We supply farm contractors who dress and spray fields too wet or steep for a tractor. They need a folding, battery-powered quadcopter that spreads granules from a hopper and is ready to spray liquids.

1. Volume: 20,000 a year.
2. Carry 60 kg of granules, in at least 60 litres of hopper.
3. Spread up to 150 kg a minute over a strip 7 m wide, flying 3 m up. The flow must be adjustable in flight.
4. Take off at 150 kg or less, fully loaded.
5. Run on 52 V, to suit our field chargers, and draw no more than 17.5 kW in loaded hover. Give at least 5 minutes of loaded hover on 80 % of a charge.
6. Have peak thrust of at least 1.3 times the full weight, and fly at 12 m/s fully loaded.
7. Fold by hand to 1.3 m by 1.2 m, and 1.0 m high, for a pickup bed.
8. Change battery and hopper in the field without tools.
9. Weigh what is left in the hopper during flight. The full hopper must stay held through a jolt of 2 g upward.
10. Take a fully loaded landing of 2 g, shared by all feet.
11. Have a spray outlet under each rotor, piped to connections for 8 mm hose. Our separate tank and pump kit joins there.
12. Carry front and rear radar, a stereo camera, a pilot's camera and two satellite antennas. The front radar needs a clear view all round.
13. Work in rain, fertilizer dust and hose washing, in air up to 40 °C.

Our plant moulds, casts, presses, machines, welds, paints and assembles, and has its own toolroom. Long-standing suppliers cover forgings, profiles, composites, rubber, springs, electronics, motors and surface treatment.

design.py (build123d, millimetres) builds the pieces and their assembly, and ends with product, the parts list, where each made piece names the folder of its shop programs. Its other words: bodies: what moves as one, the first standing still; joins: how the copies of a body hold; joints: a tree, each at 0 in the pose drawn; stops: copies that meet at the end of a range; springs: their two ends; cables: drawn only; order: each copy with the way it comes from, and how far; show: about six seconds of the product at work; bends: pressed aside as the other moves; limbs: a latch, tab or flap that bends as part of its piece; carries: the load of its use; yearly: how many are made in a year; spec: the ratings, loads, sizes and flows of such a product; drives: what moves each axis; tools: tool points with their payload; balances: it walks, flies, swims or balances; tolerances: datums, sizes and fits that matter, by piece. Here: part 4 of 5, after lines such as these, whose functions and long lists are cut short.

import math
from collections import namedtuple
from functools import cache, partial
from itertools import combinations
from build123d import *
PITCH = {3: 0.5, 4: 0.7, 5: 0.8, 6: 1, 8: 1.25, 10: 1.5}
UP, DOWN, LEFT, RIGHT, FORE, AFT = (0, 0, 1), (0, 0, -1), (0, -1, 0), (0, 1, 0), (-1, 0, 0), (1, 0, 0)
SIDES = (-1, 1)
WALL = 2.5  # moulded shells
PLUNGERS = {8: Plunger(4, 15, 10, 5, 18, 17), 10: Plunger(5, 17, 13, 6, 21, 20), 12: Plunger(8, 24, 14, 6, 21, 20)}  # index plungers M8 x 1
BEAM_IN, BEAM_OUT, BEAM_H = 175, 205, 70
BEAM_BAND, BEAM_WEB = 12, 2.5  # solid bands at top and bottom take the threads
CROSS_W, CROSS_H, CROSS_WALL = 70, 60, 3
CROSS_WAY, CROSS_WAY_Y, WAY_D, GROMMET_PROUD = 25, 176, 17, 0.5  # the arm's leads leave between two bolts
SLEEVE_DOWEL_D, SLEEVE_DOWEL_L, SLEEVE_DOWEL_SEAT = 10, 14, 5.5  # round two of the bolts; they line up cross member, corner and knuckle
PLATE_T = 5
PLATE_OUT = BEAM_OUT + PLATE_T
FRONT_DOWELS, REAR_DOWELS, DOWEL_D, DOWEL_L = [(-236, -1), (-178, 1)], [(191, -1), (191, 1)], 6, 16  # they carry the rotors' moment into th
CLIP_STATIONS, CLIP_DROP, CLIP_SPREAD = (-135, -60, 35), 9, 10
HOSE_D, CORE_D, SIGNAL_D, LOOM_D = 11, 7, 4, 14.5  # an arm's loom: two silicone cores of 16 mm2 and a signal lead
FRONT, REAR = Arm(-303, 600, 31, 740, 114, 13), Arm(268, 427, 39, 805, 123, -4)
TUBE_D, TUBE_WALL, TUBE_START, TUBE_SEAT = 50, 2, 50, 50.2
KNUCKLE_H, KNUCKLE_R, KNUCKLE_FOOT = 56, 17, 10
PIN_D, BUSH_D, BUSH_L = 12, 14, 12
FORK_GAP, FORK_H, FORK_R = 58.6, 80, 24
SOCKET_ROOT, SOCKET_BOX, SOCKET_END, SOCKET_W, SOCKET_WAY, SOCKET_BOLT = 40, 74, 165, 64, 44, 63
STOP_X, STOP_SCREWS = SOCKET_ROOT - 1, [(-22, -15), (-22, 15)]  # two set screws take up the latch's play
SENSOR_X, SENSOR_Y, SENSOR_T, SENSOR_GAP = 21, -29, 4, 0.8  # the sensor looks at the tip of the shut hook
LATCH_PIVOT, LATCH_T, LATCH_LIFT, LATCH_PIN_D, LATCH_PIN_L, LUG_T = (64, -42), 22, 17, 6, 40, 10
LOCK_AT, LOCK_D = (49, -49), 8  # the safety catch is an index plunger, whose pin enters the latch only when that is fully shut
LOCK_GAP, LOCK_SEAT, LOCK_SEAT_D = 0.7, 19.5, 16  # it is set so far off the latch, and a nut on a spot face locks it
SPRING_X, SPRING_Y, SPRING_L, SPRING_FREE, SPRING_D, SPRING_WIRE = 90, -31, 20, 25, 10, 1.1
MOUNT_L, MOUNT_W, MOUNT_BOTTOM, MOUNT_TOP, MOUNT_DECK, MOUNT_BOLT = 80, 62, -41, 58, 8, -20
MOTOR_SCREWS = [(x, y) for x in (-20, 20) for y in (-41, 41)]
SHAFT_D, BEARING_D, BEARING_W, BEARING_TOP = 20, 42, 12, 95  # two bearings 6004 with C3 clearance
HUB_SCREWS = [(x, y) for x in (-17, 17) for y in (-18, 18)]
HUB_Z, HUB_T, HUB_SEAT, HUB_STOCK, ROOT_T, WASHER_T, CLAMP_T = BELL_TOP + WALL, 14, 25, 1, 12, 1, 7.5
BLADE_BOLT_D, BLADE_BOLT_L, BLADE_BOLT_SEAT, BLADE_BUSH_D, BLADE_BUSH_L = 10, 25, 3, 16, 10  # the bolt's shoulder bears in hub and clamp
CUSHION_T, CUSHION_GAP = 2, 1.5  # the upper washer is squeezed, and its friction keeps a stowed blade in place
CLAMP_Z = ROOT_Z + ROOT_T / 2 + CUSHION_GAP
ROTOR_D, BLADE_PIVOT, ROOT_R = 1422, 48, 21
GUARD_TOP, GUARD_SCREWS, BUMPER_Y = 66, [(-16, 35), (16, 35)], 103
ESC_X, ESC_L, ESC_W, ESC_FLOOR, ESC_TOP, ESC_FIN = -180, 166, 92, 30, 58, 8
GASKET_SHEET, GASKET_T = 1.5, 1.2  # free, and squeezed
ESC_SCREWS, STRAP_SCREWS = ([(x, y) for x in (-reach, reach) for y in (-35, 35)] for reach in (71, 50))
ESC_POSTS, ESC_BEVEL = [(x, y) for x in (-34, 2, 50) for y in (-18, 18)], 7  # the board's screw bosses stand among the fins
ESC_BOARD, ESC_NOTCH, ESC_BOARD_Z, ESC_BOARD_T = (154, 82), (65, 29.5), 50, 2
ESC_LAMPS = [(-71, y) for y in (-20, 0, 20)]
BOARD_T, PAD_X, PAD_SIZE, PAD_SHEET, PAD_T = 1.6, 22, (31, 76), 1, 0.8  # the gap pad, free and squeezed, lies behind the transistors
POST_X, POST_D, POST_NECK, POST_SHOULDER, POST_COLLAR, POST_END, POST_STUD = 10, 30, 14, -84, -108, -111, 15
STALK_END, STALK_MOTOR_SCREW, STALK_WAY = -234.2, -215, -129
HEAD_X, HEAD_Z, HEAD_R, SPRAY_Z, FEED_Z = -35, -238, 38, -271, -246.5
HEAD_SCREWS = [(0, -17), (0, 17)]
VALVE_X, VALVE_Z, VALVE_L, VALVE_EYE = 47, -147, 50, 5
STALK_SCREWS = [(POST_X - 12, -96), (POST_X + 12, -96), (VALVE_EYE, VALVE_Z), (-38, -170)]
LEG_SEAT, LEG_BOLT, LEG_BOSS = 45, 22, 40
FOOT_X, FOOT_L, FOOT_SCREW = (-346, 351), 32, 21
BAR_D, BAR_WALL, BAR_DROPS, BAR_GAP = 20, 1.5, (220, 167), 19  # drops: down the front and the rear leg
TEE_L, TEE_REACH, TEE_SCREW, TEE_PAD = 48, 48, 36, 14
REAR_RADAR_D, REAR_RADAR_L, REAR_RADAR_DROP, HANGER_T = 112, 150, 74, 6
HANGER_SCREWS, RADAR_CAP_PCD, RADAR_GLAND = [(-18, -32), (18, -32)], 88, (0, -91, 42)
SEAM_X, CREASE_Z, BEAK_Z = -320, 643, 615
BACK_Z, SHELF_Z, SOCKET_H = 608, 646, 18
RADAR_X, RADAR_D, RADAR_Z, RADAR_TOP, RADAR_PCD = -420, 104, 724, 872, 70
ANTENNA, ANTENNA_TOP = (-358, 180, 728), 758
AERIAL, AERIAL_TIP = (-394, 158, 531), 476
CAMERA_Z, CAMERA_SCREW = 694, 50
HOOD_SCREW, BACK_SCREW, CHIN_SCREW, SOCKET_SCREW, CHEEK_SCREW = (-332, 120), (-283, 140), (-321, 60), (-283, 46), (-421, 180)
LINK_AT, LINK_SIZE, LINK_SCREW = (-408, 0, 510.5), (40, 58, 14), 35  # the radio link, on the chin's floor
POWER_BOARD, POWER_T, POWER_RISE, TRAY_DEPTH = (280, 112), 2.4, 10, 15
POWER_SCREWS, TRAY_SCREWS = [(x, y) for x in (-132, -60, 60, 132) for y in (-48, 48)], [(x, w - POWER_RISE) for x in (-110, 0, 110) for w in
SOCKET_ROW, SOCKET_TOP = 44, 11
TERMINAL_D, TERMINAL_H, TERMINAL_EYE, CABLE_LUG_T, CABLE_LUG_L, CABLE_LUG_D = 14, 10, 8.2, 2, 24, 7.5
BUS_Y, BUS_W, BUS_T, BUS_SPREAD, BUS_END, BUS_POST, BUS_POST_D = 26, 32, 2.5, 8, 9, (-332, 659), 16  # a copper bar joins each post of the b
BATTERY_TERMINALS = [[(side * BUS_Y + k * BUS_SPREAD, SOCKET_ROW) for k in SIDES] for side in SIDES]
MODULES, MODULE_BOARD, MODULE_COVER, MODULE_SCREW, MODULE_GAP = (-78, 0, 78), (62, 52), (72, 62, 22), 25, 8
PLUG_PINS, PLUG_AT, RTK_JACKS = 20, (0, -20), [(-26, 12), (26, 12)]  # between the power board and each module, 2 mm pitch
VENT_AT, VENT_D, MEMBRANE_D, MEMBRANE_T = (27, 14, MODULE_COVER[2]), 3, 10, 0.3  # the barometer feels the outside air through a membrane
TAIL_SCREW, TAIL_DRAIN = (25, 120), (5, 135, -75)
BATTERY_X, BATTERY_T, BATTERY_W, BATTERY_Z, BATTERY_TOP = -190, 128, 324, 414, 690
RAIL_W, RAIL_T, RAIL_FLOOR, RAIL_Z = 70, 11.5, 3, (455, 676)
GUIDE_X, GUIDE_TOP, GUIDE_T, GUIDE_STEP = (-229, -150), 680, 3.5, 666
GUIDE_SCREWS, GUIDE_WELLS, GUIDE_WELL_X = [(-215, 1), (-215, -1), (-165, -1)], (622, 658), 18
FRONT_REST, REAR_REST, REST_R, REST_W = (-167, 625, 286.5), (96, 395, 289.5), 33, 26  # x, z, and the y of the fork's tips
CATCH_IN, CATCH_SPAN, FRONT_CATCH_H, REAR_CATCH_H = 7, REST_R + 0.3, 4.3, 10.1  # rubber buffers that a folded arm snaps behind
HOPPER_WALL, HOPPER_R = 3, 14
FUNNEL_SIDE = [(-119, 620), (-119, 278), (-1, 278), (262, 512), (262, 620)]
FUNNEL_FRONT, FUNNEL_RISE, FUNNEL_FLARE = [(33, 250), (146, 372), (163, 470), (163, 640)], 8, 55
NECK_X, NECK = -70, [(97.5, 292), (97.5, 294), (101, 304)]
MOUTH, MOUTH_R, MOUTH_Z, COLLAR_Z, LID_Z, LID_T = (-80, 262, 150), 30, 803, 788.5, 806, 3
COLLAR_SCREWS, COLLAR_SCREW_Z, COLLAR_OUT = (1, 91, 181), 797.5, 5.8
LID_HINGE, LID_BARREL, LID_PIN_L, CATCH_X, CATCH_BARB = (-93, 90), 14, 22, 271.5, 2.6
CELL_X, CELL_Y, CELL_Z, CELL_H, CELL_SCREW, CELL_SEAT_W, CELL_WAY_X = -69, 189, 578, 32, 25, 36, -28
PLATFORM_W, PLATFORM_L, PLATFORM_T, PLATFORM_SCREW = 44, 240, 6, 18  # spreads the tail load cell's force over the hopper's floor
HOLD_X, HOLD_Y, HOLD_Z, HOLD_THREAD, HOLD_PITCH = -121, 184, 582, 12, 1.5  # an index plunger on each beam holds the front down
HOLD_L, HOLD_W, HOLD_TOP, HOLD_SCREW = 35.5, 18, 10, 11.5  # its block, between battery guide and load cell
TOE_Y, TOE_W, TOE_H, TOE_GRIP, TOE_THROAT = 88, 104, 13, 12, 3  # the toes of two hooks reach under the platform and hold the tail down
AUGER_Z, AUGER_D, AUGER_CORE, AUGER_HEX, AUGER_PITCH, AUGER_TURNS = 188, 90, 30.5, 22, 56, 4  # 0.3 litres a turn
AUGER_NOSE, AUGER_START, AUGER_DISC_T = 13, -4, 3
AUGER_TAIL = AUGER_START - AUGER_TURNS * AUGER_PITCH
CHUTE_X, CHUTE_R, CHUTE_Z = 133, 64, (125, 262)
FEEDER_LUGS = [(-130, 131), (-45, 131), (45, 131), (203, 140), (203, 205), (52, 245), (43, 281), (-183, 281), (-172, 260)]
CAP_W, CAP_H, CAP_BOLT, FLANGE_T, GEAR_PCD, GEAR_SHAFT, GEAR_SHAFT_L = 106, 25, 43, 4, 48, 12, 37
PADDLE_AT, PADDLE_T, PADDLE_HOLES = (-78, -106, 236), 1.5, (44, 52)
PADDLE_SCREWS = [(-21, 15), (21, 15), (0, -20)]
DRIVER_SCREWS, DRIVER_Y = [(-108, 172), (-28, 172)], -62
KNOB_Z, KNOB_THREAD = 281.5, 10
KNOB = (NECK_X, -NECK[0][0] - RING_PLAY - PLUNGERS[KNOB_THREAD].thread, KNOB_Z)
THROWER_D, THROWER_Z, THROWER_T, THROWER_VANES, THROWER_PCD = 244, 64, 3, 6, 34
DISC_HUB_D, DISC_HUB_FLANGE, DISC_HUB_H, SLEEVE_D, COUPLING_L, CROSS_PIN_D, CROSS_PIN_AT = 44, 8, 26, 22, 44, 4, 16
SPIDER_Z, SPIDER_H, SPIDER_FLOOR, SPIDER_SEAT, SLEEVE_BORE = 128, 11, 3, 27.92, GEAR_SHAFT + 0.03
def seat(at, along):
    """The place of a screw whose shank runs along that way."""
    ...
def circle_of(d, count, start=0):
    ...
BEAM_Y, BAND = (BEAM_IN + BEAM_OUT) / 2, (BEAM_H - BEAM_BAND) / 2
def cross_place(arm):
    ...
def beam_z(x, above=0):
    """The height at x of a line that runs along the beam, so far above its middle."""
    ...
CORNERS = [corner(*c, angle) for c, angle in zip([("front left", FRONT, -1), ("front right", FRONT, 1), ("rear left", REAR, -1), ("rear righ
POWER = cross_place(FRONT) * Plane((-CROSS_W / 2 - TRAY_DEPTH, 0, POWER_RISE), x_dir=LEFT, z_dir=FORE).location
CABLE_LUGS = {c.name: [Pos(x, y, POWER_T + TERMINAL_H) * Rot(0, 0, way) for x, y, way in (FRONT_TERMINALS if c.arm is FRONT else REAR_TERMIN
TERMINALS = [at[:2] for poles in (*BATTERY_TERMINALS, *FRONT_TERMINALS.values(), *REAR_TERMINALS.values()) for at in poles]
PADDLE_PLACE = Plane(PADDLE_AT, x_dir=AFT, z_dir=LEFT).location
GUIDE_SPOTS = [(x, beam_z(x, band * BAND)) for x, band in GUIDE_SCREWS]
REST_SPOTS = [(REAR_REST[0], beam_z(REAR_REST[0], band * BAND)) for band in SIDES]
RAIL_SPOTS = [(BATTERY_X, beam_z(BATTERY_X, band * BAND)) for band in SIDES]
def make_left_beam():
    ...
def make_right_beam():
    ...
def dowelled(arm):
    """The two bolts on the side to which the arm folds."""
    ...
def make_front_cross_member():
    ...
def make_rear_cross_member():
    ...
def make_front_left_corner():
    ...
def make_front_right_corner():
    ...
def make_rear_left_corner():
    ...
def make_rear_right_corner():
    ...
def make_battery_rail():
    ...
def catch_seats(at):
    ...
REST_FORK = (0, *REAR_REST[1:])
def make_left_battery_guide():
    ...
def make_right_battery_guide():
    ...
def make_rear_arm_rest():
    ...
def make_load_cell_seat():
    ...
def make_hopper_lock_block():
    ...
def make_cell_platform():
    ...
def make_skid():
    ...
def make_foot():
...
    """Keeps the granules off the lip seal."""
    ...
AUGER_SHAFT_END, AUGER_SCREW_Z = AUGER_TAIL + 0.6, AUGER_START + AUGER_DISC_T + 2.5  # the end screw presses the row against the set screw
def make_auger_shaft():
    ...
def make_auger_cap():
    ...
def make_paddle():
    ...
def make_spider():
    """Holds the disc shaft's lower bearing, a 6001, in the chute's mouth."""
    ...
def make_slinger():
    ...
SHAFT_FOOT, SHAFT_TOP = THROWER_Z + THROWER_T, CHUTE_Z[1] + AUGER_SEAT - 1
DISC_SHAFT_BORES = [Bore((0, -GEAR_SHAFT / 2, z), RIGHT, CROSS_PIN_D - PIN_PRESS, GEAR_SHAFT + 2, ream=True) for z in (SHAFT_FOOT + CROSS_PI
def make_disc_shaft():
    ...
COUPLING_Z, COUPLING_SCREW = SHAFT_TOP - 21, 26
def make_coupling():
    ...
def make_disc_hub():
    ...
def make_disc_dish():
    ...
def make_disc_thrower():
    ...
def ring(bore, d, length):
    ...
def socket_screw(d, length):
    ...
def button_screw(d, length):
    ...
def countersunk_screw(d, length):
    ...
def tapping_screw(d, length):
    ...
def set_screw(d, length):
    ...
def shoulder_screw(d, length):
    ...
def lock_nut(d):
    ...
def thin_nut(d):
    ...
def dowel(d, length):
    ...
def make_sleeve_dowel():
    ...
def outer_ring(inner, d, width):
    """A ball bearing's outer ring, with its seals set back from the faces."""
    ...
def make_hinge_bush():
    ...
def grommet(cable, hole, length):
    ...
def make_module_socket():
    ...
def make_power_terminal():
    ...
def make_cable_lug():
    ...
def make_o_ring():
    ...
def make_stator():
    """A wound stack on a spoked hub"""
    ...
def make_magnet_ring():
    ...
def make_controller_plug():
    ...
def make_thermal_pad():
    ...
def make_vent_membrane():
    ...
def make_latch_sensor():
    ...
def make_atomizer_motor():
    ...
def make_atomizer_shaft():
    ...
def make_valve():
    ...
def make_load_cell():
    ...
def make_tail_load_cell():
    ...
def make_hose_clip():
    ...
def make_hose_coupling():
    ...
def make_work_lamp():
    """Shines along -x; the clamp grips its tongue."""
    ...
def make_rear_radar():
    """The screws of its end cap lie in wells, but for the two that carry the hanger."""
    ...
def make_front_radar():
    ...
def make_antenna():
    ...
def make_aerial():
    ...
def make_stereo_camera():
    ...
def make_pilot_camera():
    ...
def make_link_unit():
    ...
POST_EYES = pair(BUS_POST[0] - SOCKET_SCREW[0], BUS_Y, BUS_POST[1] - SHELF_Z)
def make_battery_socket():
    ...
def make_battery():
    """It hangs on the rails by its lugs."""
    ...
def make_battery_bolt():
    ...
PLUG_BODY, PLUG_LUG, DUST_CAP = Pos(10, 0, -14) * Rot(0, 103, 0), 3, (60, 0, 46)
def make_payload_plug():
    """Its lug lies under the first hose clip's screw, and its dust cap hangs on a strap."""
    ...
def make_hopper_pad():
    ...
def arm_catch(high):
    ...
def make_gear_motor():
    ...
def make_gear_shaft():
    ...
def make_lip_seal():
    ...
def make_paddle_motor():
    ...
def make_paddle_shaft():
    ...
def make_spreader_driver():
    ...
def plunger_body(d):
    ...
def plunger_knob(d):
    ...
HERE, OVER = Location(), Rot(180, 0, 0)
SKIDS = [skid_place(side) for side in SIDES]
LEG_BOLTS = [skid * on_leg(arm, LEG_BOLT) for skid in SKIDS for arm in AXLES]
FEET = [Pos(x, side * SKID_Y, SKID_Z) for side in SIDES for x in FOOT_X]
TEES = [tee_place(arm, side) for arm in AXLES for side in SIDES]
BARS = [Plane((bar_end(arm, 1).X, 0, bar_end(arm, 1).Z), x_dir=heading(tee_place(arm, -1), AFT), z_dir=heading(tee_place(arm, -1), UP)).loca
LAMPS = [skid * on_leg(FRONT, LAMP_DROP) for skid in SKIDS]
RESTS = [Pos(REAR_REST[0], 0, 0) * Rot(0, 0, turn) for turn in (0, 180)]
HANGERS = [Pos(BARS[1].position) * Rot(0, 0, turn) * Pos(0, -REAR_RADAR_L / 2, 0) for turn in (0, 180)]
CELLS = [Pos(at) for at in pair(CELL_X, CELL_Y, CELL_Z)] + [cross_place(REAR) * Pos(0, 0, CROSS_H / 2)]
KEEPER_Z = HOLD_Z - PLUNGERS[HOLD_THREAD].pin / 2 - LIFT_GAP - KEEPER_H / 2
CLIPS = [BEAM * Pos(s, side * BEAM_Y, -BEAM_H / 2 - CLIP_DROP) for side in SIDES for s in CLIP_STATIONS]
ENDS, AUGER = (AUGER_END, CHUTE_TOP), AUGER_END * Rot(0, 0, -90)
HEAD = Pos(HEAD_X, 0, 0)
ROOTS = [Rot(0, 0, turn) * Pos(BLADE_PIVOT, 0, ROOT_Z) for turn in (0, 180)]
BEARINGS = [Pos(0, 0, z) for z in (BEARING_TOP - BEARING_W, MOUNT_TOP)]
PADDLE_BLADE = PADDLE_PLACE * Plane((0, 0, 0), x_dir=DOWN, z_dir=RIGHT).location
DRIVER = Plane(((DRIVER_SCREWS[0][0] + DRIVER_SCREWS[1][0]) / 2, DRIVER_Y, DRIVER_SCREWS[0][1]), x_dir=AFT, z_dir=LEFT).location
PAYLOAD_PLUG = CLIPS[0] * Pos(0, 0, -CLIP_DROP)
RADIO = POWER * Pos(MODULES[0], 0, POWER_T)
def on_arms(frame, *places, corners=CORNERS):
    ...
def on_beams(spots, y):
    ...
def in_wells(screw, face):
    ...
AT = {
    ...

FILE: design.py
    "Stop screw": on_arms("root", *[seat((SOCKET_ROOT, y, z), FORE) for y, z in STOP_SCREWS]),
    "Hinge bush": on_arms("pin", Pos(0, 0, KNUCKLE_H / 2), OVER * Pos(0, 0, KNUCKLE_H / 2)),
    "Latch sensor": on_arms("root", Plane((SENSOR_X, SENSOR_Y, 0), x_dir=AFT, z_dir=LEFT).location),
    "Sleeve dowel": [cross_place(c.arm) * seat((u, c.side * (BEAM_OUT + (PLATE_T - SLEEVE_DOWEL_L) / 2), w), (0, -c.side, 0)) for c in CORNERS for u, w in dowelled(c.arm)],
    "Knuckle grommet": on_arms("knuckle", seat((KNUCKLE_FACE + GROMMET_PROUD, CROSS_WAY, 0), FORE), corners=CORNERS[:2]),
    "Cross grommet": [cross_place(FRONT) * seat(at, AFT) for at in pair(-CROSS_W / 2, CROSS_WAY_Y, 0)],
    "Beam grommet": [Pos(at) for at in pair(CELL_WAY_X, BEAM_Y, beam_z(CELL_WAY_X - 5, BEAM_H / 2))],
    "Battery rail": [Pos(BATTERY_X, side * BEAM_IN, 0) * Rot(0, 0, 90 + 90 * side) for side in SIDES],
    "Rail screw": [at * OVER for at in on_beams(RAIL_SPOTS, BEAM_IN - RAIL_FLOOR)],
    "Guide screw": on_beams(GUIDE_SPOTS, PLATE_OUT + GUIDE_T),
    "Guide top screw": on_beams([(BATTERY_X - GUIDE_WELL_X, z) for z in GUIDE_WELLS], BEAM_IN + 3),
    "Front arm catch": [Pos(0, shift, 0) * at for shift in (0, 2 * (FRONT_REST[2] - CATCH_IN)) for at in catch_seats(FRONT_REST)],
    "Rear arm catch": [rest * at for rest in RESTS for at in catch_seats(REST_FORK)],
    "Rear arm rest": RESTS, "Rest screw": on_beams(REST_SPOTS, BEAM_OUT + GUIDE_T),
    "Load cell seat": CELLS[:2], "Load cell": CELLS[:2], "Tail load cell": CELLS[2:], "Cell platform": CELLS[2:],
    "Cell front screw": [cell * Pos(-CELL_SCREW, 0, 5) for cell in CELLS[:2]], "Cell back screw": [cell * Pos(CELL_SCREW, 0, 5) for cell in CELLS[:2]],
    "Tail cell screw": [CELLS[2] * Pos(side * CELL_SCREW, 0, 5) for side in SIDES],
    "Platform screw": [CELLS[2] * Pos(at) for at in pair(0, PLATFORM_SCREW, CELL_H - 0.15)], "Hopper cup": [cell * Pos(0, 0, CELL_H) for cell in CELLS[:2]],
    "Hopper lock block": [Pos(at) for at in pair(HOLD_X, HOLD_Y, HOLD_Z)], "Block screw": [Pos(at) for side in SIDES for at in pair(HOLD_X + side * HOLD_SCREW, HOLD_Y, HOLD_Z + HOLD_TOP)],
    **{name: on_beams([(HOLD_X, HOLD_Z)], HOLD_Y + HOLD_W / 2) for name in ("Hopper lock body", "Hopper lock knob")},
    "Hopper keeper": [Plane((FUNNEL_SIDE[0][0], side * FUNNEL_FRONT[-1][0], KEEPER_Z), x_dir=AFT, z_dir=(0, side, 0)).location for side in SIDES],
    "Hopper hook": [CELLS[2] * Pos(at) for at in pair(0, TOE_Y, 0)],
    "Hose clip": [clip * Rot(0, 0, 180 * (clip.position.Y > 0)) for clip in CLIPS], "Clip screw": [clip * OVER * Pos(0, 0, CLIP_DROP + PLUG_LUG * (clip is CLIPS[0])) for clip in CLIPS],
    "Hose coupling": [clip * Pos(0, side * CLIP_SPREAD, 0) for clip, side in zip(CLIPS[1::len(CLIP_STATIONS)], SIDES)],
    "Skid": SKIDS, "Leg bolt": [leg * seat((0, -LEG_BOSS / 2, 0), RIGHT) for leg in LEG_BOLTS], "Leg nut": [leg * seat((0, LEG_BOSS / 2, 0), LEFT) for leg in LEG_BOLTS],
    "Foot": FEET, "Foot screw": [foot * seat((0, -6, FOOT_SCREW), RIGHT) for foot in FEET], "Foot nut": [foot * seat((0, 6, FOOT_SCREW), LEFT) for foot in FEET],
    "Front tee": TEES[:2], "Rear tee": TEES[2:], "Front bar": BARS[:1], "Rear bar": BARS[1:],
    "Tee screw": [tee * seat((-TEE_PAD, TEE_SCREW, 0), AFT) for tee in TEES], "Tee nut": [tee * seat((TEE_PAD, TEE_SCREW, 0), FORE) for tee in TEES],
    "Lamp clamp": LAMPS, "Lamp clamp back": LAMPS, "Work lamp": [lamp * LAMP_SEAT for lamp in LAMPS],
    "Lamp screw": [lamp * seat((x, -3, z), RIGHT) for lamp in LAMPS for x, z in LAMP_SCREWS],
    "Radar hanger": HANGERS, "Rear radar": [Pos(BARS[1].position) * Pos(0, 0, -REAR_RADAR_DROP)],
    "Hanger screw": [hanger * seat((x, -HANGER_T, z), RIGHT) for hanger in HANGERS for x, z in HANGER_SCREWS],
    "Hanger set screw": [hanger * Pos(0, -9, BAR_D / 2 + 8) for hanger in HANGERS],
    "Tail cover": [cross_place(REAR)], "Tail tub": [cross_place(REAR)],
    "Tail screw": [cross_place(REAR) * seat(at, (0, 0, -face)) for face in SIDES for at in pair(*TAIL_SCREW, face * (CROSS_H / 2 + 3))],
    "Power tray": [POWER], "Tray screw": [POWER * Pos(x, y, WALL - TRAY_DEPTH) for x, y in TRAY_SCREWS], "Tray gasket": [POWER * Pos(0, 0, -GASKET_SHEET)],
    "Power board": [POWER], "Power board screw": [POWER * Pos(x, y, POWER_T) for x, y in POWER_SCREWS], "Power terminal": [POWER * Pos(x, y, POWER_T) for x, y in TERMINALS],
    "Cable lug": [POWER * lug for lugs in CABLE_LUGS.values() for lug in lugs], "Lug screw": [POWER * lug * Pos(0, 0, CABLE_LUG_T) for lugs in CABLE_LUGS.values() for lug in lugs],
    "Bus bar": [POWER * Plane((side * BUS_Y, SOCKET_ROW, POWER_T + TERMINAL_H + BUS_T), x_dir=RIGHT, z_dir=DOWN).location for side in SIDES],
    "Bus bar screw": [*[POWER * Pos(x, y, POWER_T + TERMINAL_H + BUS_T) for x, y in sum(BATTERY_TERMINALS, [])], *[Pos(at) for at in pair(BUS_POST[0], BUS_Y, BUS_POST[1] + BUS_T)]],
    **{name: [POWER * Pos(x, 0, POWER_T + MODULE_GAP)] for name, x in zip(("Radio board", "Flight board", "Payload board"), MODULES)},
    "Module socket": [POWER * Pos(x + PLUG_AT[0], PLUG_AT[1], POWER_T) for x in MODULES],
    "Module gasket": [POWER * Pos(x, 0, POWER_T) for x in MODULES], "Module cover": [POWER * Pos(x, 0, POWER_T) for x in MODULES[1:]],
    "Vent membrane": [POWER * Pos(x, 0, POWER_T) * Pos(VENT_AT) for x in MODULES[1:]],
    "Radio cover": [RADIO], "Radio grommet": [RADIO * Pos(bore.at) for bore in JACK_BORES],
    "Link unit": [Pos(LINK_AT)], "Link screw": [Pos(at) for at in pair(LINK_AT[0], LINK_SCREW, LINK_AT[2] + 3)],
    "Module spacer": [POWER * Pos(x + side * MODULE_SCREW, 0, POWER_T) for x in MODULES for side in SIDES],
    "Module screw": [POWER * Pos(x + side * MODULE_SCREW, 0, POWER_T + MODULE_COVER[2]) for x in MODULES for side in SIDES],
    "Hood screw": in_wells(HOOD_SCREW, 1), "Back screw": in_wells(BACK_SCREW, 1), "Chin screw": in_wells(CHIN_SCREW, -1),
    "Cheek screw": [seat(at, UP) for at in pair(*CHEEK_SCREW, CREASE_Z - 3)],
    "Front radar": [Pos(RADAR_X, 0, RADAR_Z)], "Radar screw": [seat((RADAR_X + x, y, RADAR_Z - WALL), UP) for x, y in circle_of(RADAR_PCD, 3)],
    "Antenna": [Pos(at) for at in pair(*ANTENNA)], "Antenna nut": [Pos(at) * OVER * Pos(0, 0, WALL) for at in pair(*ANTENNA)],
    "Aerial": [Pos(at) * OVER for at in pair(*AERIAL)], "Aerial nut": [Pos(at) * Pos(0, 0, WALL) for at in pair(*AERIAL)],
    "Stereo camera": [CAMERA], "Camera screw": [CAMERA * Pos(side * CAMERA_SCREW, 0, -WALL) * OVER for side in SIDES],
    "Pilot camera": [PILOT_CAMERA], "Pilot camera nut": [PILOT_CAMERA * OVER * Pos(0, 0, WALL)],
    "Battery socket": [Pos(SOCKET_SCREW[0], 0, SHELF_Z)], "Socket screw": [Pos(at) for at in pair(*SOCKET_SCREW, SHELF_Z + 4)], "Battery": [Pos(BATTERY_X, 0, 0)],
    "Battery bolt": [Pos(BATTERY_X, 0, 0) * Rot(0, 0, turn) for turn in (180, 0)],
    "Arm socket": on_arms("root"), "Hinge pin": on_arms("pin", Pos(0, 0, -FORK_H / 2)), "Hinge nut": on_arms("pin", OVER * Pos(0, 0, FORK_H / 2)),
    "Latch": on_arms("root"), "Latch pin": on_arms("root", Pos(*LATCH_PIVOT, -LATCH_PIN_L / 2)), "Latch spring": on_arms("root", seat((SPRING_X, SPRING_Y, 0), RIGHT)),
    **{name: on_arms("root", Pos(*LOCK_AT, LATCH_T / 2 + LOCK_GAP + PLUNGERS[LOCK_D].thread)) for name in ("Latch lock body", "Latch lock knob")},
    "Latch lock nut": on_arms("root", Pos(*LOCK_AT, LOCK_SEAT)),
    **{f"{c.name.capitalize()} tube": [c.pin] for c in CORNERS},
    "Tube bolt": on_arms("pin", Pos(SOCKET_BOLT, 0, FORK_H / 2)), "Tube nut": on_arms("pin", OVER * Pos(SOCKET_BOLT, 0, FORK_H / 2)),
    "Mount screw": on_arms("pod", *[seat((MOUNT_BOLT, side * MOUNT_W / 2, 0), (0, -side, 0)) for side in SIDES]),
    **{name: on_arms("pod") for name in ("Motor mount", "Motor base", "Stator", "Stalk shell", "Stalk back")},
    **{name: on_arms("pod", corners=[c for c in CORNERS if c.hand == hand]) for name, hand in (("Bumper guard", 1), ("Motor guard twin", 1), ("Motor guard", -1), ("Bumper guard twin", -1))},
    "Motor screw": on_arms("pod", *[seat((x, y, MOUNT_TOP - MOUNT_DECK), UP) for x, y in MOTOR_SCREWS]),
    "Guard screw": on_arms("pod", *[seat((x, side * (MOUNT_W / 2 + 3), z), (0, -side, 0)) for side in SIDES for x, z in GUARD_SCREWS]),
    "Motor bearing outer": on_arms("pod", *BEARINGS), "Motor bearing inner": on_arms("pod", *BEARINGS),
    **{name: on_arms("rotor") for name in ("Rotor bell", "Magnet ring", "Motor shaft", "Fan lid", "Blade hub", "Blade clamp")},
    "Bearing spacer": on_arms("rotor", Pos(0, 0, MOUNT_TOP + BEARING_W)), "Shaft nut": on_arms("rotor", Pos(0, 0, MOUNT_TOP) * OVER),
    "Hub screw": on_arms("rotor", *[Pos(x, y, CLAMP_Z + CLAMP_T) for x, y in HUB_SCREWS]),
    **{f"{name} {hand}": on_arms("rotor", *ROOTS, corners=[c for c in CORNERS if c.spin == spin]) for name in ("Blade", "Blade core") for hand, spin in (("ccw", 1), ("cw", -1))},
    "Lower blade washer": on_arms("rotor", *[root * Pos(0, 0, -ROOT_T / 2 - WASHER_T) for root in ROOTS]),
    "Upper blade washer": on_arms("rotor", *[root * Pos(0, 0, ROOT_T / 2) for root in ROOTS]),
    "Blade bolt": on_arms("rotor", *[root * Pos(0, 0, -ROOT_T / 2 - WASHER_T - BLADE_BOLT_SEAT) for root in ROOTS]),
    "Blade bush": on_arms("rotor", *[root * Pos(0, 0, -BLADE_BUSH_L / 2) for root in ROOTS]),
    **{name: on_arms("esc") for name in ("Controller case", "Controller saddle", "Controller strap", "Controller plug")},
    "Thermal pad": on_arms("esc", Pos(PAD_X, 0, 0)),
    "Controller gasket": on_arms("esc", Pos(0, 0, ESC_FLOOR)), "Controller board": on_arms("esc", Pos(0, 0, ESC_BOARD_Z)),
    "Controller board screw": on_arms("esc", *[seat((x, y, ESC_BOARD_Z), UP) for x, y in ESC_POSTS]),
    "Controller screw": on_arms("esc", *[seat((x, y, ESC_FLOOR - 3), UP) for x, y in ESC_SCREWS]),
    "Strap screw": on_arms("esc", *[seat((x, y, -4.5), UP) for x, y in STRAP_SCREWS]), "Lamp lens": on_arms("esc", Pos(*ESC_LAMPS[1], ESC_TOP)),
    "Stalk post": on_arms("pod", Pos(POST_X, 0, 0)), "Valve": on_arms("pod", Pos(VALVE_X, 0, VALVE_Z)),
    "Stalk screw": on_arms("pod", *[seat((x, -3, z), RIGHT) for x, z in STALK_SCREWS]),
    "Stalk motor screw": on_arms("pod", *[seat((HEAD_X, side * (23 + WALL), STALK_MOTOR_SCREW), (0, -side, 0)) for side in SIDES]),
    **{name: on_arms("pod", HEAD) for name in ("Atomizer motor", "Atomizer shaft", "Atomizer head", "Atomizer disc", "Feed tube")},
    "Atomizer ring": on_arms("pod", HEAD * Pos(0, 0, HEAD_Z + 2.5)), "Atomizer nut": on_arms("pod", HEAD * Pos(0, 0, SPRAY_Z) * OVER),
    "Head screw": on_arms("pod", *[HEAD * seat((x, y, HEAD_Z - WALL), UP) for x, y in HEAD_SCREWS]),
    **{name: [seat((x, side * (y + end * LID_PIN_L / 2), LID_Z), (0, -side * end, 0)) for x, y in [LID_HINGE] for side in SIDES] for name, end in (("Lid screw", 1), ("Lid nut", -1))},

    "Hopper pad": PADS, "Feeder screw": [seat((x, -3, z), RIGHT) for x, z in FEEDER_LUGS], "Lock knob": [seat(KNOB, RIGHT)], "Lock body": [seat(KNOB, RIGHT)],
    "Collar screw": [place * Pos(0, 0, COLLAR_OUT - 0.1) for place in COLLAR_SPOTS], "Collar nut": [place * OVER * Pos(0, 0, HOPPER_WALL) for place in COLLAR_SPOTS],
    "Neck ring": [Pos(NECK_X, 0, 0)], "Slinger": [Pos(CHUTE_X, 0, SPIDER_Z + SPIDER_H)],
    "Motor cap": list(ENDS), "Lip seal": [end * Pos(0, 0, CAP_H - 3) * OVER for end in ENDS],
    "Cap bolt": [end * Pos(x, y, FLANGE_T) for end in ENDS for x, y in CAP_BOLTS], "Cap nut": [end * Pos(x, y, -FLANGE_T - 0.05) * OVER for end in ENDS for x, y in CAP_BOLTS],
    "Gear motor screw": [end * Pos(x, y, CAP_H - 3) * OVER for end in ENDS for x, y in circle_of(GEAR_PCD, 3)],
    **{f"{name} motor{part}": [end * Pos(0, 0, CAP_H)] for name, end in zip(("Auger", "Disc"), ENDS) for part in ("", " shaft")},
    "Auger shaft": [AUGER], "Auger set screw": [AUGER * seat((0, 15, AUGER_SCREW_Z), LEFT)], "Auger disc": [AUGER * Pos(0, 0, AUGER_START)],
    "Auger flight": [AUGER * Pos(0, 0, AUGER_START - k * AUGER_PITCH) for k in range(1, AUGER_TURNS + 1)],
    "Auger cap": [AUGER * Pos(0, 0, AUGER_TAIL)], "Auger screw": [AUGER * Pos(0, 0, AUGER_TAIL - 4) * OVER],
    "Paddle motor": [PADDLE_PLACE], "Paddle shaft": [PADDLE_PLACE], "Paddle": [PADDLE_BLADE],
    "Paddle screw": [PADDLE_BLADE * Pos(x, 0, PADDLE_T) for x in PADDLE_HOLES], "Paddle motor screw": [PADDLE_PLACE * Pos(x, y, 3) for x, y in PADDLE_SCREWS],
    "Spreader driver": [DRIVER], "Driver screw": [seat((x, DRIVER_Y - 3, z), RIGHT) for x, z in DRIVER_SCREWS], "Payload plug": [PAYLOAD_PLUG],
    "Spider": [Pos(CHUTE_X, 0, SPIDER_Z)], "Disc bearing outer": [Pos(CHUTE_X, 0, SPIDER_Z + SPIDER_FLOOR)], "Disc bearing inner": [Pos(CHUTE_X, 0, SPIDER_Z + SPIDER_FLOOR)],
    **{name: [Pos(CHUTE_X, 0, 0)] for name in ("Disc shaft", "Disc dish", "Disc thrower")},
    "Coupling": [Pos(CHUTE_X, 0, COUPLING_Z)], "Coupling set screw": [seat((CHUTE_X + 11, 0, COUPLING_Z + COUPLING_SCREW), FORE)], "Disc hub": [Pos(CHUTE_X, 0, SHAFT_FOOT)],
    "Cross pin": [seat((CHUTE_X, 10, bore.at[2]), RIGHT) for bore in DISC_SHAFT_BORES],
    "Disc screw": [seat((CHUTE_X + x, y, THROWER_Z), UP) for x, y in circle_of(THROWER_PCD, 3)],
}


def places(name):
    return AT.get(name, [HERE])


def copies(name, piece):
    return [place * piece for place in places(name)]


if __name__ == "__main__":
    assembly = Compound(children=[
        *copies("Left beam", make_left_beam()),  # Left beam
        *copies("Right beam", make_right_beam()),  # Right beam
        *copies("Front cross member", make_front_cross_member()),  # Front cross member
        *copies("Rear cross member", make_rear_cross_member()),  # Rear cross member
        *copies("Front left corner", make_front_left_corner()),  # Front left corner
        *copies("Front right corner", make_front_right_corner()),  # Front right corner
        *copies("Rear left corner", make_rear_left_corner()),  # Rear left corner
        *copies("Rear right corner", make_rear_right_corner()),  # Rear right corner
        *copies("Front knuckle", make_front_knuckle()),  # Front knuckle
        *copies("Rear knuckle", make_rear_knuckle()),  # Rear knuckle
        *copies("Battery rail", make_battery_rail()),  # Battery rail
        *copies("Load cell seat", make_load_cell_seat()),  # Load cell seat
        *copies("Hopper lock block", make_hopper_lock_block()),  # Hopper lock block
        *copies("Cell platform", make_cell_platform()),  # Cell platform
        *copies("Auger shaft", make_auger_shaft()),  # Auger shaft
        *copies("Skid", make_skid()),  # Skid
        *copies("Front bar", make_front_bar()),  # Front bar
        *copies("Rear bar", make_rear_bar()),  # Rear bar
        *copies("Front tee", make_front_tee()),  # Front tee
        *copies("Rear tee", make_rear_tee()),  # Rear tee
        *copies("Radar hanger", make_radar_hanger()),  # Radar hanger
        *copies("Arm socket", make_arm_socket()),  # Arm socket
        *copies("Latch", make_latch()),  # Latch
        *copies("Stalk post", make_stalk_post()),  # Stalk post
        *copies("Motor mount", make_motor_mount()),  # Motor mount
        *copies("Blade hub", make_blade_hub()),  # Blade hub
        *copies("Blade clamp", make_blade_clamp()),  # Blade clamp
        *copies("Disc hub", make_disc_hub()),  # Disc hub
        *copies("Coupling", make_coupling()),  # Coupling
        *copies("Motor base", make_motor_base()),  # Motor base
        *copies("Rotor bell", make_rotor_bell()),  # Rotor bell
        *copies("Fan lid", make_fan_lid()),  # Fan lid
        *copies("Module cover", make_module_cover()),  # Module cover
        *copies("Radio cover", make_radio_cover()),  # Radio cover
        *copies("Controller case", make_controller_case()),  # Controller case
        *copies("Left battery guide", make_left_battery_guide()),  # Left battery guide
        *copies("Right battery guide", make_right_battery_guide()),  # Right battery guide
        *copies("Rear arm rest", make_rear_arm_rest()),  # Rear arm rest
        *copies("Lamp clamp", make_lamp_clamp()),  # Lamp clamp
        *copies("Lamp clamp back", make_lamp_clamp_back()),  # Lamp clamp back
        *copies("Motor guard", make_motor_guard()),  # Motor guard
        *copies("Motor guard twin", make_motor_guard_twin()),  # Motor guard twin
        *copies("Bumper guard", make_bumper_guard()),  # Bumper guard
        *copies("Bumper guard twin", make_bumper_guard_twin()),  # Bumper guard twin
        *copies("Controller saddle", make_controller_saddle()),  # Controller saddle
        *copies("Controller strap", make_controller_strap()),  # Controller strap
        *copies("Stalk shell", make_stalk_shell()),  # Stalk shell
        *copies("Stalk back", make_stalk_back()),  # Stalk back
        *copies("Atomizer head", make_atomizer_head()),  # Atomizer head
        *copies("Atomizer disc", make_atomizer_disc()),  # Atomizer disc
        *copies("Feeder left", make_feeder_left()),  # Feeder left
        *copies("Feeder right", make_feeder_right()),  # Feeder right
        *copies("Motor cap", make_motor_cap()),  # Motor cap
        *copies("Auger flight", make_auger_flight()),  # Auger flight
        *copies("Auger disc", make_auger_disc()),  # Auger disc
        *copies("Auger cap", make_auger_cap()),  # Auger cap
        *copies("Spider", make_spider()),  # Spider
        *copies("Power tray", make_power_tray()),  # Power tray
        *copies("Disc dish", make_disc_dish()),  # Disc dish
        *copies("Blade ccw", make_blade_ccw()),  # Blade ccw
        *copies("Blade cw", make_blade_cw()),  # Blade cw
        *copies("Blade core ccw", make_blade_core_ccw()),  # Blade core ccw
        *copies("Blade core cw", make_blade_core_cw()),  # Blade core cw
        *copies("Disc thrower", make_disc_thrower()),  # Disc thrower
        *copies("Nose hood", make_nose_hood()),  # Nose hood
        *copies("Nose chin", make_nose_chin()),  # Nose chin
        *copies("Nose back", make_nose_back()),  # Nose back
        *copies("Tail cover", make_tail_cover()),  # Tail cover
        *copies("Tail tub", make_tail_tub()),  # Tail tub
        *copies("Hopper", make_hopper()),  # Hopper
        *copies("Hopper lid", make_hopper_lid()),  # Hopper lid
        *copies("Hopper collar", make_hopper_collar()),  # Hopper collar
        *copies("Neck ring", make_neck_ring()),  # Neck ring
        *copies("Hopper cup", make_hopper_cup()),  # Hopper cup
        *copies("Hopper keeper", make_hopper_keeper()),  # Hopper keeper
        *copies("Hopper hook", make_hopper_hook()),  # Hopper hook
        *copies("Lamp lens", make_lamp_lens()),  # Lamp lens
        *copies("Foot", make_foot()),  # Foot
        *copies("Slinger", make_slinger()),  # Slinger
        *copies("Controller gasket", make_controller_gasket()),  # Controller gasket
        *copies("Module gasket", make_module_gasket()),  # Module gasket
        *copies("Tray gasket", make_tray_gasket()),  # Tray gasket
        *copies("Motor shaft", make_motor_shaft()),  # Motor shaft
        *copies("Bearing spacer", make_bearing_spacer()),  # Bearing spacer
        *copies("Disc shaft", make_disc_shaft()),  # Disc shaft
        *copies("Latch spring", make_latch_spring()),  # Latch spring
        *copies("Feed tube", make_feed_tube()),  # Feed tube
        *copies("Paddle", make_paddle()),  # Paddle
        *copies("Bus bar", make_bus_bar()),  # Bus bar
        *copies("Power board", make_power_board()),  # Power board
        *copies("Flight board", make_flight_board()),  # Flight board
        *copies("Radio board", make_radio_board()),  # Radio board
        *copies("Payload board", make_payload_board()),  # Payload board
        *copies("Controller board", make_controller_board()),  # Controller board
        *copies("Hinge bush", make_hinge_bush()),  # Hinge bush
        *copies("Latch sensor", make_latch_sensor()),  # Latch sensor
        *copies("Load cell", make_load_cell()),  # Load cell
        *copies("Hose clip", make_hose_clip()),  # Hose clip
        *copies("Hose coupling", make_hose_coupling()),  # Hose coupling
        *copies("Work lamp", make_work_lamp()),  # Work lamp
        *copies("Rear radar", make_rear_radar()),  # Rear radar
        *copies("Front radar", make_front_radar()),  # Front radar
        *copies("Antenna", make_antenna()),  # Antenna
        *copies("Aerial", make_aerial()),  # Aerial
        *copies("Stereo camera", make_stereo_camera()),  # Stereo camera
        *copies("Pilot camera", make_pilot_camera()),  # Pilot camera
        *copies("Battery socket", make_battery_socket()),  # Battery socket
        *copies("Battery", make_battery()),  # Battery
        *copies("Battery bolt", make_battery_bolt()),  # Battery bolt
        *copies("Link unit", make_link_unit()),  # Link unit
        *copies("Power terminal", make_power_terminal()),  # Power terminal
        *copies("Cable lug", make_cable_lug()),  # Cable lug
        *copies("Stator", make_stator()),  # Stator
        *copies("Magnet ring", make_magnet_ring()),  # Magnet ring
        *copies("Controller plug", make_controller_plug()),  # Controller plug
        *copies("Thermal pad", make_thermal_pad()),  # Thermal pad
        *copies("Vent membrane", make_vent_membrane()),  # Vent membrane
        *copies("Valve", make_valve()),  # Valve
        *copies("Atomizer motor", make_atomizer_motor()),  # Atomizer motor
        *copies("Atomizer shaft", make_atomizer_shaft()),  # Atomizer shaft
        *copies("Hopper pad", make_hopper_pad()),  # Hopper pad
        *copies("Lock knob", plunger_knob(KNOB_THREAD)),  # Lock knob
        *copies("Lock body", plunger_body(KNOB_THREAD)),  # Lock body
        *copies("Latch lock knob", plunger_knob(LOCK_D)),  # Latch lock knob
        *copies("Latch lock body", plunger_body(LOCK_D)),  # Latch lock body
        *copies("Hopper lock knob", plunger_knob(HOLD_THREAD)),  # Hopper lock knob
        *copies("Hopper lock body", plunger_body(HOLD_THREAD)),  # Hopper lock body
        *copies("Sleeve dowel", make_sleeve_dowel()),  # Sleeve dowel
        *copies("Lip seal", make_lip_seal()),  # Lip seal
        *copies("Paddle motor", make_paddle_motor()),  # Paddle motor
        *copies("Paddle shaft", make_paddle_shaft()),  # Paddle shaft
        *copies("Spreader driver", make_spreader_driver()),  # Spreader driver
        *copies("Payload plug", make_payload_plug()),  # Payload plug
        *copies("Front left tube", arm_tube(CORNERS[0])),  # Front left tube
        *copies("Front right tube", arm_tube(CORNERS[1])),  # Front right tube
        *copies("Rear left tube", arm_tube(CORNERS[2])),  # Rear left tube
        *copies("Rear right tube", arm_tube(CORNERS[3])),  # Rear right tube
        *copies("Hinge pin", shoulder_screw(PIN_D, FORK_H)),  # Hinge pin
        *copies("Blade bolt", shoulder_screw(BLADE_BOLT_D, BLADE_BOLT_L)),  # Blade bolt
        *copies("Blade bush", ring(BLADE_BOLT_D + 0.02, BLADE_BUSH_D, BLADE_BUSH_L)),  # Blade bush
        *copies("Module socket", make_module_socket()),  # Module socket
        *copies("Knuckle grommet", grommet(LOOM_D, WAY_D, GROMMET_PROUD + KNUCKLE_FOOT + PLATE_T)),  # Knuckle grommet
        *copies("Cross grommet", grommet(LOOM_D, WAY_D, CROSS_WALL + 1)),  # Cross grommet
        *copies("Beam grommet", grommet(3, 7, BEAM_BAND + 3)),  # Beam grommet
        *copies("Radio grommet", grommet(3, 7, 3)),  # Radio grommet
        *copies("Module spacer", ring(3.2, 6, MODULE_GAP)),  # Module spacer
        *copies("Lower blade washer", ring(10.2, 2 * ROOT_R - 2, WASHER_T)),  # Lower blade washer
        *copies("Upper blade washer", ring(10.2, 2 * ROOT_R - 2, CUSHION_T)),  # Upper blade washer
        *copies("Tail load cell", make_tail_load_cell()),  # Tail load cell
        *copies("Front arm catch", arm_catch(FRONT_CATCH_H)),  # Front arm catch
        *copies("Rear arm catch", arm_catch(REAR_CATCH_H)),  # Rear arm catch
        *copies("Atomizer ring", make_o_ring()),  # Atomizer ring
        *copies("Auger motor", make_gear_motor()),  # Auger motor
        *copies("Disc motor", make_gear_motor()),  # Disc motor
        *copies("Auger motor shaft", make_gear_shaft()),  # Auger motor shaft
        *copies("Disc motor shaft", make_gear_shaft()),  # Disc motor shaft
        *copies("Corner screw", socket_screw(5, 16)),  # Corner screw
        *copies("Rest screw", socket_screw(5, 16)),  # Rest screw
        *copies("Tail cell screw", socket_screw(5, 16)),  # Tail cell screw
        *copies("Knuckle bolt", socket_screw(8, 40)),  # Knuckle bolt
        *copies("Guide screw", socket_screw(5, 20)),  # Guide screw
        *copies("Guide top screw", socket_screw(4, 12)),  # Guide top screw
        *copies("Hanger screw", socket_screw(4, 12)),  # Hanger screw
        *copies("Tail screw", socket_screw(4, 12)),  # Tail screw
        *copies("Hood screw", socket_screw(4, 12)),  # Hood screw
        *copies("Back screw", socket_screw(4, 12)),  # Back screw
        *copies("Chin screw", socket_screw(4, 12)),  # Chin screw
        *copies("Controller screw", socket_screw(4, 12)),  # Controller screw
        *copies("Cell front screw", socket_screw(5, 30)),  # Cell front screw
        *copies("Cell back screw", socket_screw(5, 45)),  # Cell back screw
        *copies("Clip screw", socket_screw(4, 30)),  # Clip screw
        *copies("Socket screw", socket_screw(4, 25)),  # Socket screw
        *copies("Leg bolt", socket_screw(6, 50)),  # Leg bolt
        *copies("Foot screw", socket_screw(4, 20)),  # Foot screw
        *copies("Tee screw", socket_screw(4, 35)),  # Tee screw
        *copies("Block screw", socket_screw(4, 35)),  # Block screw
        *copies("Power board screw", tapping_screw(2.9, 9.5)),  # Power board screw
        *copies("Module screw", tapping_screw(2.9, 32)),  # Module screw
        *copies("Radar screw", socket_screw(4, 10)),  # Radar screw
        *copies("Camera screw", socket_screw(4, 10)),  # Camera screw
        *copies("Guard screw", socket_screw(4, 10)),  # Guard screw
        *copies("Gear motor screw", socket_screw(4, 10)),  # Gear motor screw
        *copies("Disc screw", socket_screw(4, 10)),  # Disc screw
        *copies("Tray screw", socket_screw(4, 10)),  # Tray screw
        *copies("Lug screw", socket_screw(6, 10)),  # Lug screw
        *copies("Bus bar screw", socket_screw(6, 10)),  # Bus bar screw
        *copies("Tube bolt", socket_screw(6, 90)),  # Tube bolt
        *copies("Mount screw", socket_screw(6, 8)),  # Mount screw
        *copies("Motor screw", socket_screw(6, 20)),  # Motor screw
        *copies("Hub screw", socket_screw(6, 50)),  # Hub screw
        *copies("Strap screw", tapping_screw(3.5, 19)),  # Strap screw
        *copies("Stalk motor screw", socket_screw(3, 8)),  # Stalk motor screw
        *copies("Head screw", socket_screw(3, 8)),  # Head screw
        *copies("Cap bolt", socket_screw(4, 16)),  # Cap bolt
        *copies("Auger screw", socket_screw(6, 16)),  # Auger screw
        *copies("Lid screw", socket_screw(4, 30)),  # Lid screw
        *copies("Paddle screw", socket_screw(3, 5)),  # Paddle screw
        *copies("Rail screw", button_screw(5, 12)),  # Rail screw
        *copies("Collar screw", button_screw(4, 16)),  # Collar screw
        *copies("Platform screw", countersunk_screw(5, 12)),  # Platform screw
        *copies("Lamp screw", tapping_screw(3.5, 13)),  # Lamp screw
        *copies("Cheek screw", tapping_screw(3.5, 13)),  # Cheek screw
        *copies("Stalk screw", tapping_screw(3.5, 13)),  # Stalk screw
        *copies("Feeder screw", tapping_screw(3.5, 13)),  # Feeder screw
        *copies("Paddle motor screw", tapping_screw(3.5, 13)),  # Paddle motor screw
        *copies("Driver screw", tapping_screw(3.5, 13)),  # Driver screw
        *copies("Link screw", tapping_screw(3.5, 13)),  # Link screw
        *copies("Controller board screw", socket_screw(3, 8)),  # Controller board screw
        *copies("Stop screw", set_screw(6, 8)),  # Stop screw
        *copies("Auger set screw", set_screw(5, 10)),  # Auger set screw
        *copies("Hanger set screw", set_screw(5, 8)),  # Hanger set screw
        *copies("Coupling set screw", set_screw(5, 6)),  # Coupling set screw
        *copies("Foot nut", lock_nut(4)),  # Foot nut
        *copies("Tee nut", lock_nut(4)),  # Tee nut
        *copies("Cap nut", lock_nut(4)),  # Cap nut
        *copies("Lid nut", lock_nut(4)),  # Lid nut
        *copies("Collar nut", lock_nut(4)),  # Collar nut
        *copies("Atomizer nut", lock_nut(5)),  # Atomizer nut
        *copies("Leg nut", lock_nut(6)),  # Leg nut
        *copies("Tube nut", lock_nut(6)),  # Tube nut
        *copies("Hinge nut", lock_nut(10)),  # Hinge nut
        *copies("Aerial nut", thin_nut(8)),  # Aerial nut
        *copies("Latch lock nut", thin_nut(LOCK_D)),  # Latch lock nut
        *copies("Antenna nut", thin_nut(10)),  # Antenna nut
        *copies("Pilot camera nut", thin_nut(10)),  # Pilot camera nut
        *copies("Shaft nut", lock_nut(SHAFT_D)),  # Shaft nut
        *copies("Latch pin", dowel(LATCH_PIN_D, LATCH_PIN_L)),  # Latch pin
        *copies("Corner dowel", dowel(DOWEL_D, DOWEL_L)),  # Corner dowel
        *copies("Cross pin", dowel(CROSS_PIN_D, 20)),  # Cross pin
        *copies("Motor bearing outer", outer_ring(27, BEARING_D, BEARING_W)),  # Motor bearing outer
        *copies("Motor bearing inner", ring(SHAFT_D, 27, BEARING_W)),  # Motor bearing inner
        *copies("Disc bearing outer", outer_ring(17.1, 28, 8)),  # Disc bearing outer
        *copies("Disc bearing inner", ring(GEAR_SHAFT, 17.1, 8)),  # Disc bearing inner
    ])


# ---------------------------------------------------------------- the product

ALLOY, DIE_CAST = "aluminium 6061-T6", "aluminium A380"
NYLON = "PA6-GF30"
BLADE_NYLON = "PA6-CF30"  # about twice as stiff, to keep the blades' tips apart
BLACK, BLACK_METAL, GREY = "#24262a plastic", "#1f2125 anodised aluminium", "#9a9da1 plastic"


def made(material, finish, *names):
    return {name: {"folder": name.lower().replace(" ", "_"), "material": material, "finish": finish} for name in names}


def standard(size, *names):
    return {name: {"bought": size, "finish": "stainless steel"} for name in names}


MADE = {
    **made(ALLOY, BLACK_METAL, "Left beam", "Right beam", "Front cross member", "Rear cross member", "Front left corner", "Front right corner", "Rear left corner",
           "Rear right corner", "Front knuckle", "Rear knuckle", "Battery rail", "Load cell seat", "Cell platform", "Auger shaft", "Skid", "Front bar", "Rear bar",
           "Front tee", "Rear tee", "Radar hanger", "Arm socket", "Latch", "Stalk post", "Hopper lock block"),
    **made(ALLOY, "aluminium", "Motor mount", "Blade hub", "Blade clamp", "Disc hub", "Coupling"),
    **made(DIE_CAST, "#c9cbcd paint", "Motor base", "Rotor bell", "Fan lid", "Module cover", "Radio cover"),
    **made(DIE_CAST, "#45484c paint", "Controller case"),
    **made(NYLON, BLACK, "Left battery guide", "Right battery guide", "Rear arm rest", "Lamp clamp", "Lamp clamp back", "Motor guard", "Motor guard twin", "Bumper guard",
           "Bumper guard twin", "Controller saddle", "Controller strap", "Stalk shell", "Stalk back", "Atomizer head", "Atomizer disc", "Feeder left", "Feeder right",
           "Motor cap", "Auger flight", "Auger disc", "Auger cap", "Spider", "Disc dish"),
    **made(BLADE_NYLON, BLACK, "Blade ccw", "Blade cw", "Blade core ccw", "Blade core cw"),
    **made(NYLON, "#8d8a80 plastic", "Disc thrower"),
    **made(f"{NYLON} V0", BLACK, "Power tray"),
    **made("ASA", GREY, "Nose hood", "Nose chin", "Nose back", "Tail cover", "Tail tub"),
    **made("HDPE", "#e9e3d6 plastic", "Hopper", "Hopper lid", "Neck ring", "Hopper keeper", "Hopper hook"),
    **made("HDPE", BLACK, "Hopper cup"),
    **made("HDPE", "#74787d plastic", "Hopper collar"),
    **made("PC", "#35e070 plastic", "Lamp lens"),
    **made("rubber EPDM", "black rubber", "Foot", "Slinger"),
    **made("silicone", "black rubber", "Controller gasket", "Module gasket", "Tray gasket"),
    **made("copper", "tin", "Bus bar"),
    **made("alloy steel 42CrMo4", "nickel steel", "Motor shaft"),
    **made("stainless steel 303", "stainless steel", "Bearing spacer", "Disc shaft"),
    **made("stainless steel 304", "stainless steel", "Latch spring", "Feed tube", "Paddle"),
    **made("FR4", "green plastic", "Power board", "Flight board", "Radio board", "Payload board", "Controller board"),
}
STANDARD = {
    **standard("ISO4762 M5x16", "Corner screw", "Rest screw", "Tail cell screw"),
    **standard("ISO4762 M8x40", "Knuckle bolt"),
    **standard("ISO4762 M5x20", "Guide screw"),
    **standard("ISO4762 M4x12", "Guide top screw", "Hanger screw", "Tail screw", "Hood screw", "Back screw", "Chin screw", "Controller screw"),
    **standard("ISO4762 M5x30", "Cell front screw"),
    **standard("ISO4762 M5x45", "Cell back screw"),
    **standard("ISO4762 M4x25", "Socket screw"),
    **standard("ISO4762 M6x50", "Leg bolt", "Hub screw"),
    **standard("ISO4762 M4x20", "Foot screw"),
    **standard("ISO4762 M4x35", "Tee screw", "Block screw"),
    **standard("ISO4762 M6x10", "Lug screw", "Bus bar screw"),
    **standard("ISO4762 M4x10", "Radar screw", "Camera screw", "Guard screw", "Gear motor screw", "Disc screw", "Tray screw"),
    **standard("ISO4762 M6x90", "Tube bolt"),
    **standard("ISO4762 M6x8", "Mount screw"),
    **standard("ISO4762 M6x20", "Motor screw"),
    **standard("TAPPING 3.5x19", "Strap screw"),
    **standard("ISO4762 M3x8", "Stalk motor screw", "Head screw", "Controller board screw"),
    **standard("ISO4762 M4x16", "Cap bolt"),
    **standard("ISO4762 M6x16", "Auger screw"),
    **standard("ISO4762 M4x30", "Lid screw", "Clip screw"),
    **standard("ISO4762 M3x5", "Paddle screw"),
    **standard("ISO7380 M5x12", "Rail screw"),
    **standard("ISO7380 M4x16", "Collar screw"),
    **standard("ISO10642 M5x12", "Platform screw"),
    **standard("TAPPING 3.5x13", "Lamp screw", "Cheek screw", "Stalk screw", "Feeder screw", "Paddle motor screw", "Driver screw", "Link screw"),
    **standard("TAPPING 2.9x9.5", "Power board screw"),
    **standard("TAPPING 2.9x32", "Module screw"),
    **standard("ISO4026 M6x8", "Stop screw"),
    **standard("ISO4026 M5x10", "Auger set screw"),
    **standard("ISO4026 M5x8", "Hanger set screw"),
    **standard("ISO4026 M5x6", "Coupling set screw"),
    **standard("ISO10511 M4", "Foot nut", "Tee nut", "Cap nut", "Lid nut", "Collar nut"),
    **standard("ISO7040 M5", "Atomizer nut"),
    **standard("ISO7040 M6", "Leg nut", "Tube nut"),
    **standard("ISO7040 M10", "Hinge nut"),
    **standard("ISO4035 M8", "Aerial nut"),
    **standard("ISO4035 M8x1", "Latch lock nut"),
    **standard("ISO4035 M10", "Antenna nut", "Pilot camera nut"),
    **standard("ISO10511 M20x1", "Shaft nut"),
    **standard("ISO2338 6x40", "Latch pin"),
    **standard("ISO2338 6x16", "Corner dowel"),
    **standard("ISO2338 4x20", "Cross pin"),
    **standard("BEARING 6004", "Motor bearing outer"),
    **standard("BEARING 6004", "Motor bearing inner"),
    **standard("BEARING 6001", "Disc bearing outer"),
    **standard("BEARING 6001", "Disc bearing inner"),
}


def thread(d, at, along, length, male=False, pitch=None):
    return {"male": male, "d": d, "pitch": pitch or PITCH[d], "from": list(at), "to": list(Vector(at) + Vector(along) * length)}


def unit(name, material, finish, grams, *threads):
    return {"bought": name, "material": material, "finish": finish, "grams": grams, **({"threads": list(threads)} if threads else {})}


OUTRUNNER = "frameless brushless outrunner motor 136 x 22, 36 slots, 42 poles, 52 V 4000 W, 60 rpm/V"
SPRAY_MOTOR = "sealed brushless motor 50 x 42 with built-in driver, 52 V 80 W, 14000 rpm"
AUGER_MOTOR = "sealed brushless planetary gear motor 70, 52 V 250 W, 6:1, 900 rpm, Hall sensors"
DISC_MOTOR = "sealed brushless planetary gear motor 70, 52 V 400 W, 4:1, 1300 rpm, Hall sensors"
PADDLE_MOTOR = "sealed brushless gear motor 31, 52 V 5 W, 60 rpm, Hall sensors, long flatted shaft"
PACK = "lithium battery pack 14S, 52 V 40 Ah, 600 A peak, with protection board, thermistor, fuse, power switch and two sprung latch bolts"
SPREADER_LOCK, LATCH_LOCK = "index plunger M10x1, pin 5, travel 5, no rest position", "index plunger M8x1, pin 4, travel 4, with rest position"
HOPPER_LOCK = "index plunger M12x1.5, pin 8, travel 8, with rest position"
GEAR_THREADS = [thread(4, (x, y, 0), UP, 9) for x, y in circle_of(GEAR_PCD, 3)]

UNITS = {
    **{f"{c.name.capitalize()} tube": unit(f"roll-wrapped carbon fibre tube 50 x 46 x {c.arm.length + MOUNT_L // 2 - TUBE_START}, drilled", "carbon fibre", "#2c2e32 plastic", round(0.46 * c.arm.length))
       for c in CORNERS},
    "Hinge bush": unit("flanged composite bush 12 x 14 x 12, flange 20", "mild steel strip with sintered bronze and PTFE lining", "tin-plated steel", 4.9),
    "Hinge pin": unit("shoulder screw ISO 7379 12 x 80, M10, A4-80", "stainless steel 316", "stainless steel", 93, thread(10, (0, 0, 0), DOWN, 16, True)),
    "Blade bolt": unit("shoulder screw ISO 7379 10 x 25, M8, A4-80", "stainless steel 316", "stainless steel", 30, thread(8, (0, 0, 0), DOWN, 13, True)),
    "Blade bush": unit("sintered bronze bush 10 x 16 x 10", "sintered bronze", "bronze", 8),
    "Power terminal": unit("reflow-soldered power terminal M6, 14 x 10, 320 A", "brass", "tin", 12, thread(6, (0, 0, TERMINAL_H), DOWN, TERMINAL_H)),
    "Cable lug": unit("bare ring terminal 16 mm2, M6", "copper, tinned", "tin", 4.9),
    "Link unit": unit("control and video radio link 2.4 and 5.8 GHz, two aerial jacks, two camera inputs, UART, 12 V 8 W, IP67", "aluminium", BLACK_METAL, 70),
    "Module socket": unit("socket strip connector 2 x 10, pitch 2", "PBT", BLACK, 0.8),
    **{f"{name} grommet": unit(f"cable grommet {size}", "rubber EPDM", "black rubber", grams) for name, size, grams in (("Knuckle", "14.5 x 17 x 15.5", 1.3), ("Cross", "14.5 x 17 x 4", 0.5), ("Beam", "3 x 7 x 15", 0.6), ("Radio", "3 x 7 x 3", 0.2))},
    "Module spacer": unit("nylon spacer sleeve 3.2 x 6 x 8", "PA6", "white plastic", 0.2),
    "Latch sensor": unit("potted inductive proximity sensor 12 x 14 x 4, range 2 on all metals, NPN, 24 V 0.1 W", "PBT", BLACK, 3),
    "Load cell": unit("load cell 200 kg with overload stop and rubber button, 3 to 10 V", "aluminium", BLACK_METAL, 95),
    "Tail load cell": unit("platform load cell 200 kg with overload stop, 3 to 10 V", "aluminium", BLACK_METAL, 110,
                           *[thread(5, at, DOWN, 7.5) for at in pair(0, PLATFORM_SCREW, CELL_H - PLATFORM_T)]),
    "Front arm catch": unit("push-in rubber buffer 13 x 4.3, 80 Shore A", "rubber EPDM", "black rubber", 0.6),
    "Rear arm catch": unit("push-in rubber buffer 13 x 10.1, 80 Shore A", "rubber EPDM", "black rubber", 1),
    "Hose clip": unit("twin hose clip 12 and 14.5, opens on a film hinge", "PA6", BLACK, 6),
    "Hose coupling": unit("hose tee 8 with capped branch", "PP", BLACK, 7),
    "Work lamp": unit("LED work lamp 24 V 20 W, IP67", "aluminium", BLACK_METAL, 170),
    "Rear radar": unit("rotating radar sensor 112, 24 V 12 W, IP67", "PC", GREY, 850,
                       *[thread(4, (x, side * REAR_RADAR_L / 2, REAR_RADAR_DROP + z), (0, -side, 0), 9) for x, z in HANGER_SCREWS for side in SIDES]),
    "Front radar": unit("rotating radar sensor 104, 24 V 18 W, IP67", "PC", GREY, 800, *[thread(4, (x, y, 0), UP, 10) for x, y in circle_of(RADAR_PCD, 3)]),
    "Antenna": unit("helical RTK antenna 38, M10 stud", "ASA", GREY, 35, thread(10, (0, 0, 0), DOWN, 10, True)),
    "Aerial": unit("rod antenna 2.4 and 5.8 GHz, M8 stud", "ASA", BLACK, 12, thread(8, (0, 0, 0), DOWN, 9, True)),
    "Stereo camera": unit("fisheye stereo camera 188, depth by CAN, video by coax, 24 V 4 W, IP67", "PC", BLACK, 160, *[thread(4, (side * CAMERA_SCREW, 0, 0), UP, 10) for side in SIDES]),
    "Pilot camera": unit("pilot camera, M10 stud, video and 12 V 2 W by coax, IP67", "PC", BLACK, 45, thread(10, (0, 0, 0), DOWN, 10, True)),
    "Battery socket": unit("anti-spark blade connector 60 V 400 A, 600 A peak, insert floating by 1 mm, with guide pins and CAN contacts", "PA6", BLACK, 260,
                           *[thread(6, at, DOWN, 10) for at in POST_EYES]),
    "Battery": unit(PACK, "PC", "#4b4e53 plastic", 14700),
    "Battery bolt": unit(PACK, "stainless steel", BLACK, 60),
    "Stator": unit(OUTRUNNER, "electrical steel and copper", "copper", 1350),
    "Magnet ring": unit(OUTRUNNER, "steel and neodymium", "steel", 350),
    "Lower blade washer": unit("PTFE friction washer 10.2 x 40 x 1", "PTFE", "white plastic", 2.5),
    "Upper blade washer": unit("PTFE-faced rubber friction washer 10.2 x 40 x 2", "rubber EPDM", "black rubber", 3),
    "Controller plug": unit("sealed keyed board connector, 5 poles 200 A, 300 A peak, and 8 signal poles 5 A", "PA6", BLACK, 120),
    "Thermal pad": unit("thermal gap pad 31 x 76 x 1, 6 W/m K", "silicone", "grey rubber", 7),
    "Vent membrane": unit("self-adhesive ePTFE vent membrane 10, IP67", "ePTFE on an acrylic adhesive ring", "white plastic", 0.03),
    "Valve": unit("solenoid shut-off valve 52 V 4 W, 8 mm hose barbs", "PP", BLACK, 60),
    "Atomizer motor": unit(SPRAY_MOTOR, "aluminium", BLACK_METAL, 210, *[thread(3, (x, y, HEAD_Z), UP, 7) for x, y in HEAD_SCREWS],
                           *[thread(3, (0, side * 23, STALK_MOTOR_SCREW), (0, -side, 0), 7) for side in SIDES]),
    "Atomizer shaft": unit(SPRAY_MOTOR, "stainless steel", "stainless steel", 24, thread(5, (0, 0, SPRAY_Z + 0.3), DOWN, 8.3, True)),
    "Atomizer ring": {"bought": "ORING 50x5", "finish": "#e8622a rubber"},
    "Hopper pad": unit("push-in rubber pad 42 x 44 x 3", "rubber EPDM", "black rubber", 6),
    "Lock body": unit(SPREADER_LOCK, "stainless steel", "stainless steel", 10, thread(KNOB_THREAD, (0, 0, 0), DOWN, PLUNGERS[KNOB_THREAD].thread, True, 1)),
    "Lock knob": unit(SPREADER_LOCK, "stainless steel pin with a PA6 knob", BLACK, 10),
    "Latch lock body": unit(LATCH_LOCK, "stainless steel", "stainless steel", 6, thread(LOCK_D, (0, 0, 0), DOWN, PLUNGERS[LOCK_D].thread, True, 1)),
    "Latch lock knob": unit(LATCH_LOCK, "stainless steel pin with a PA6 knob", BLACK, 6),
    "Hopper lock body": unit(HOPPER_LOCK, "stainless steel", "stainless steel", 17, thread(HOLD_THREAD, (0, 0, 0), DOWN, PLUNGERS[HOLD_THREAD].thread, True, HOLD_PITCH)),
    "Hopper lock knob": unit(HOPPER_LOCK, "stainless steel pin with a PA6 knob", BLACK, 20),
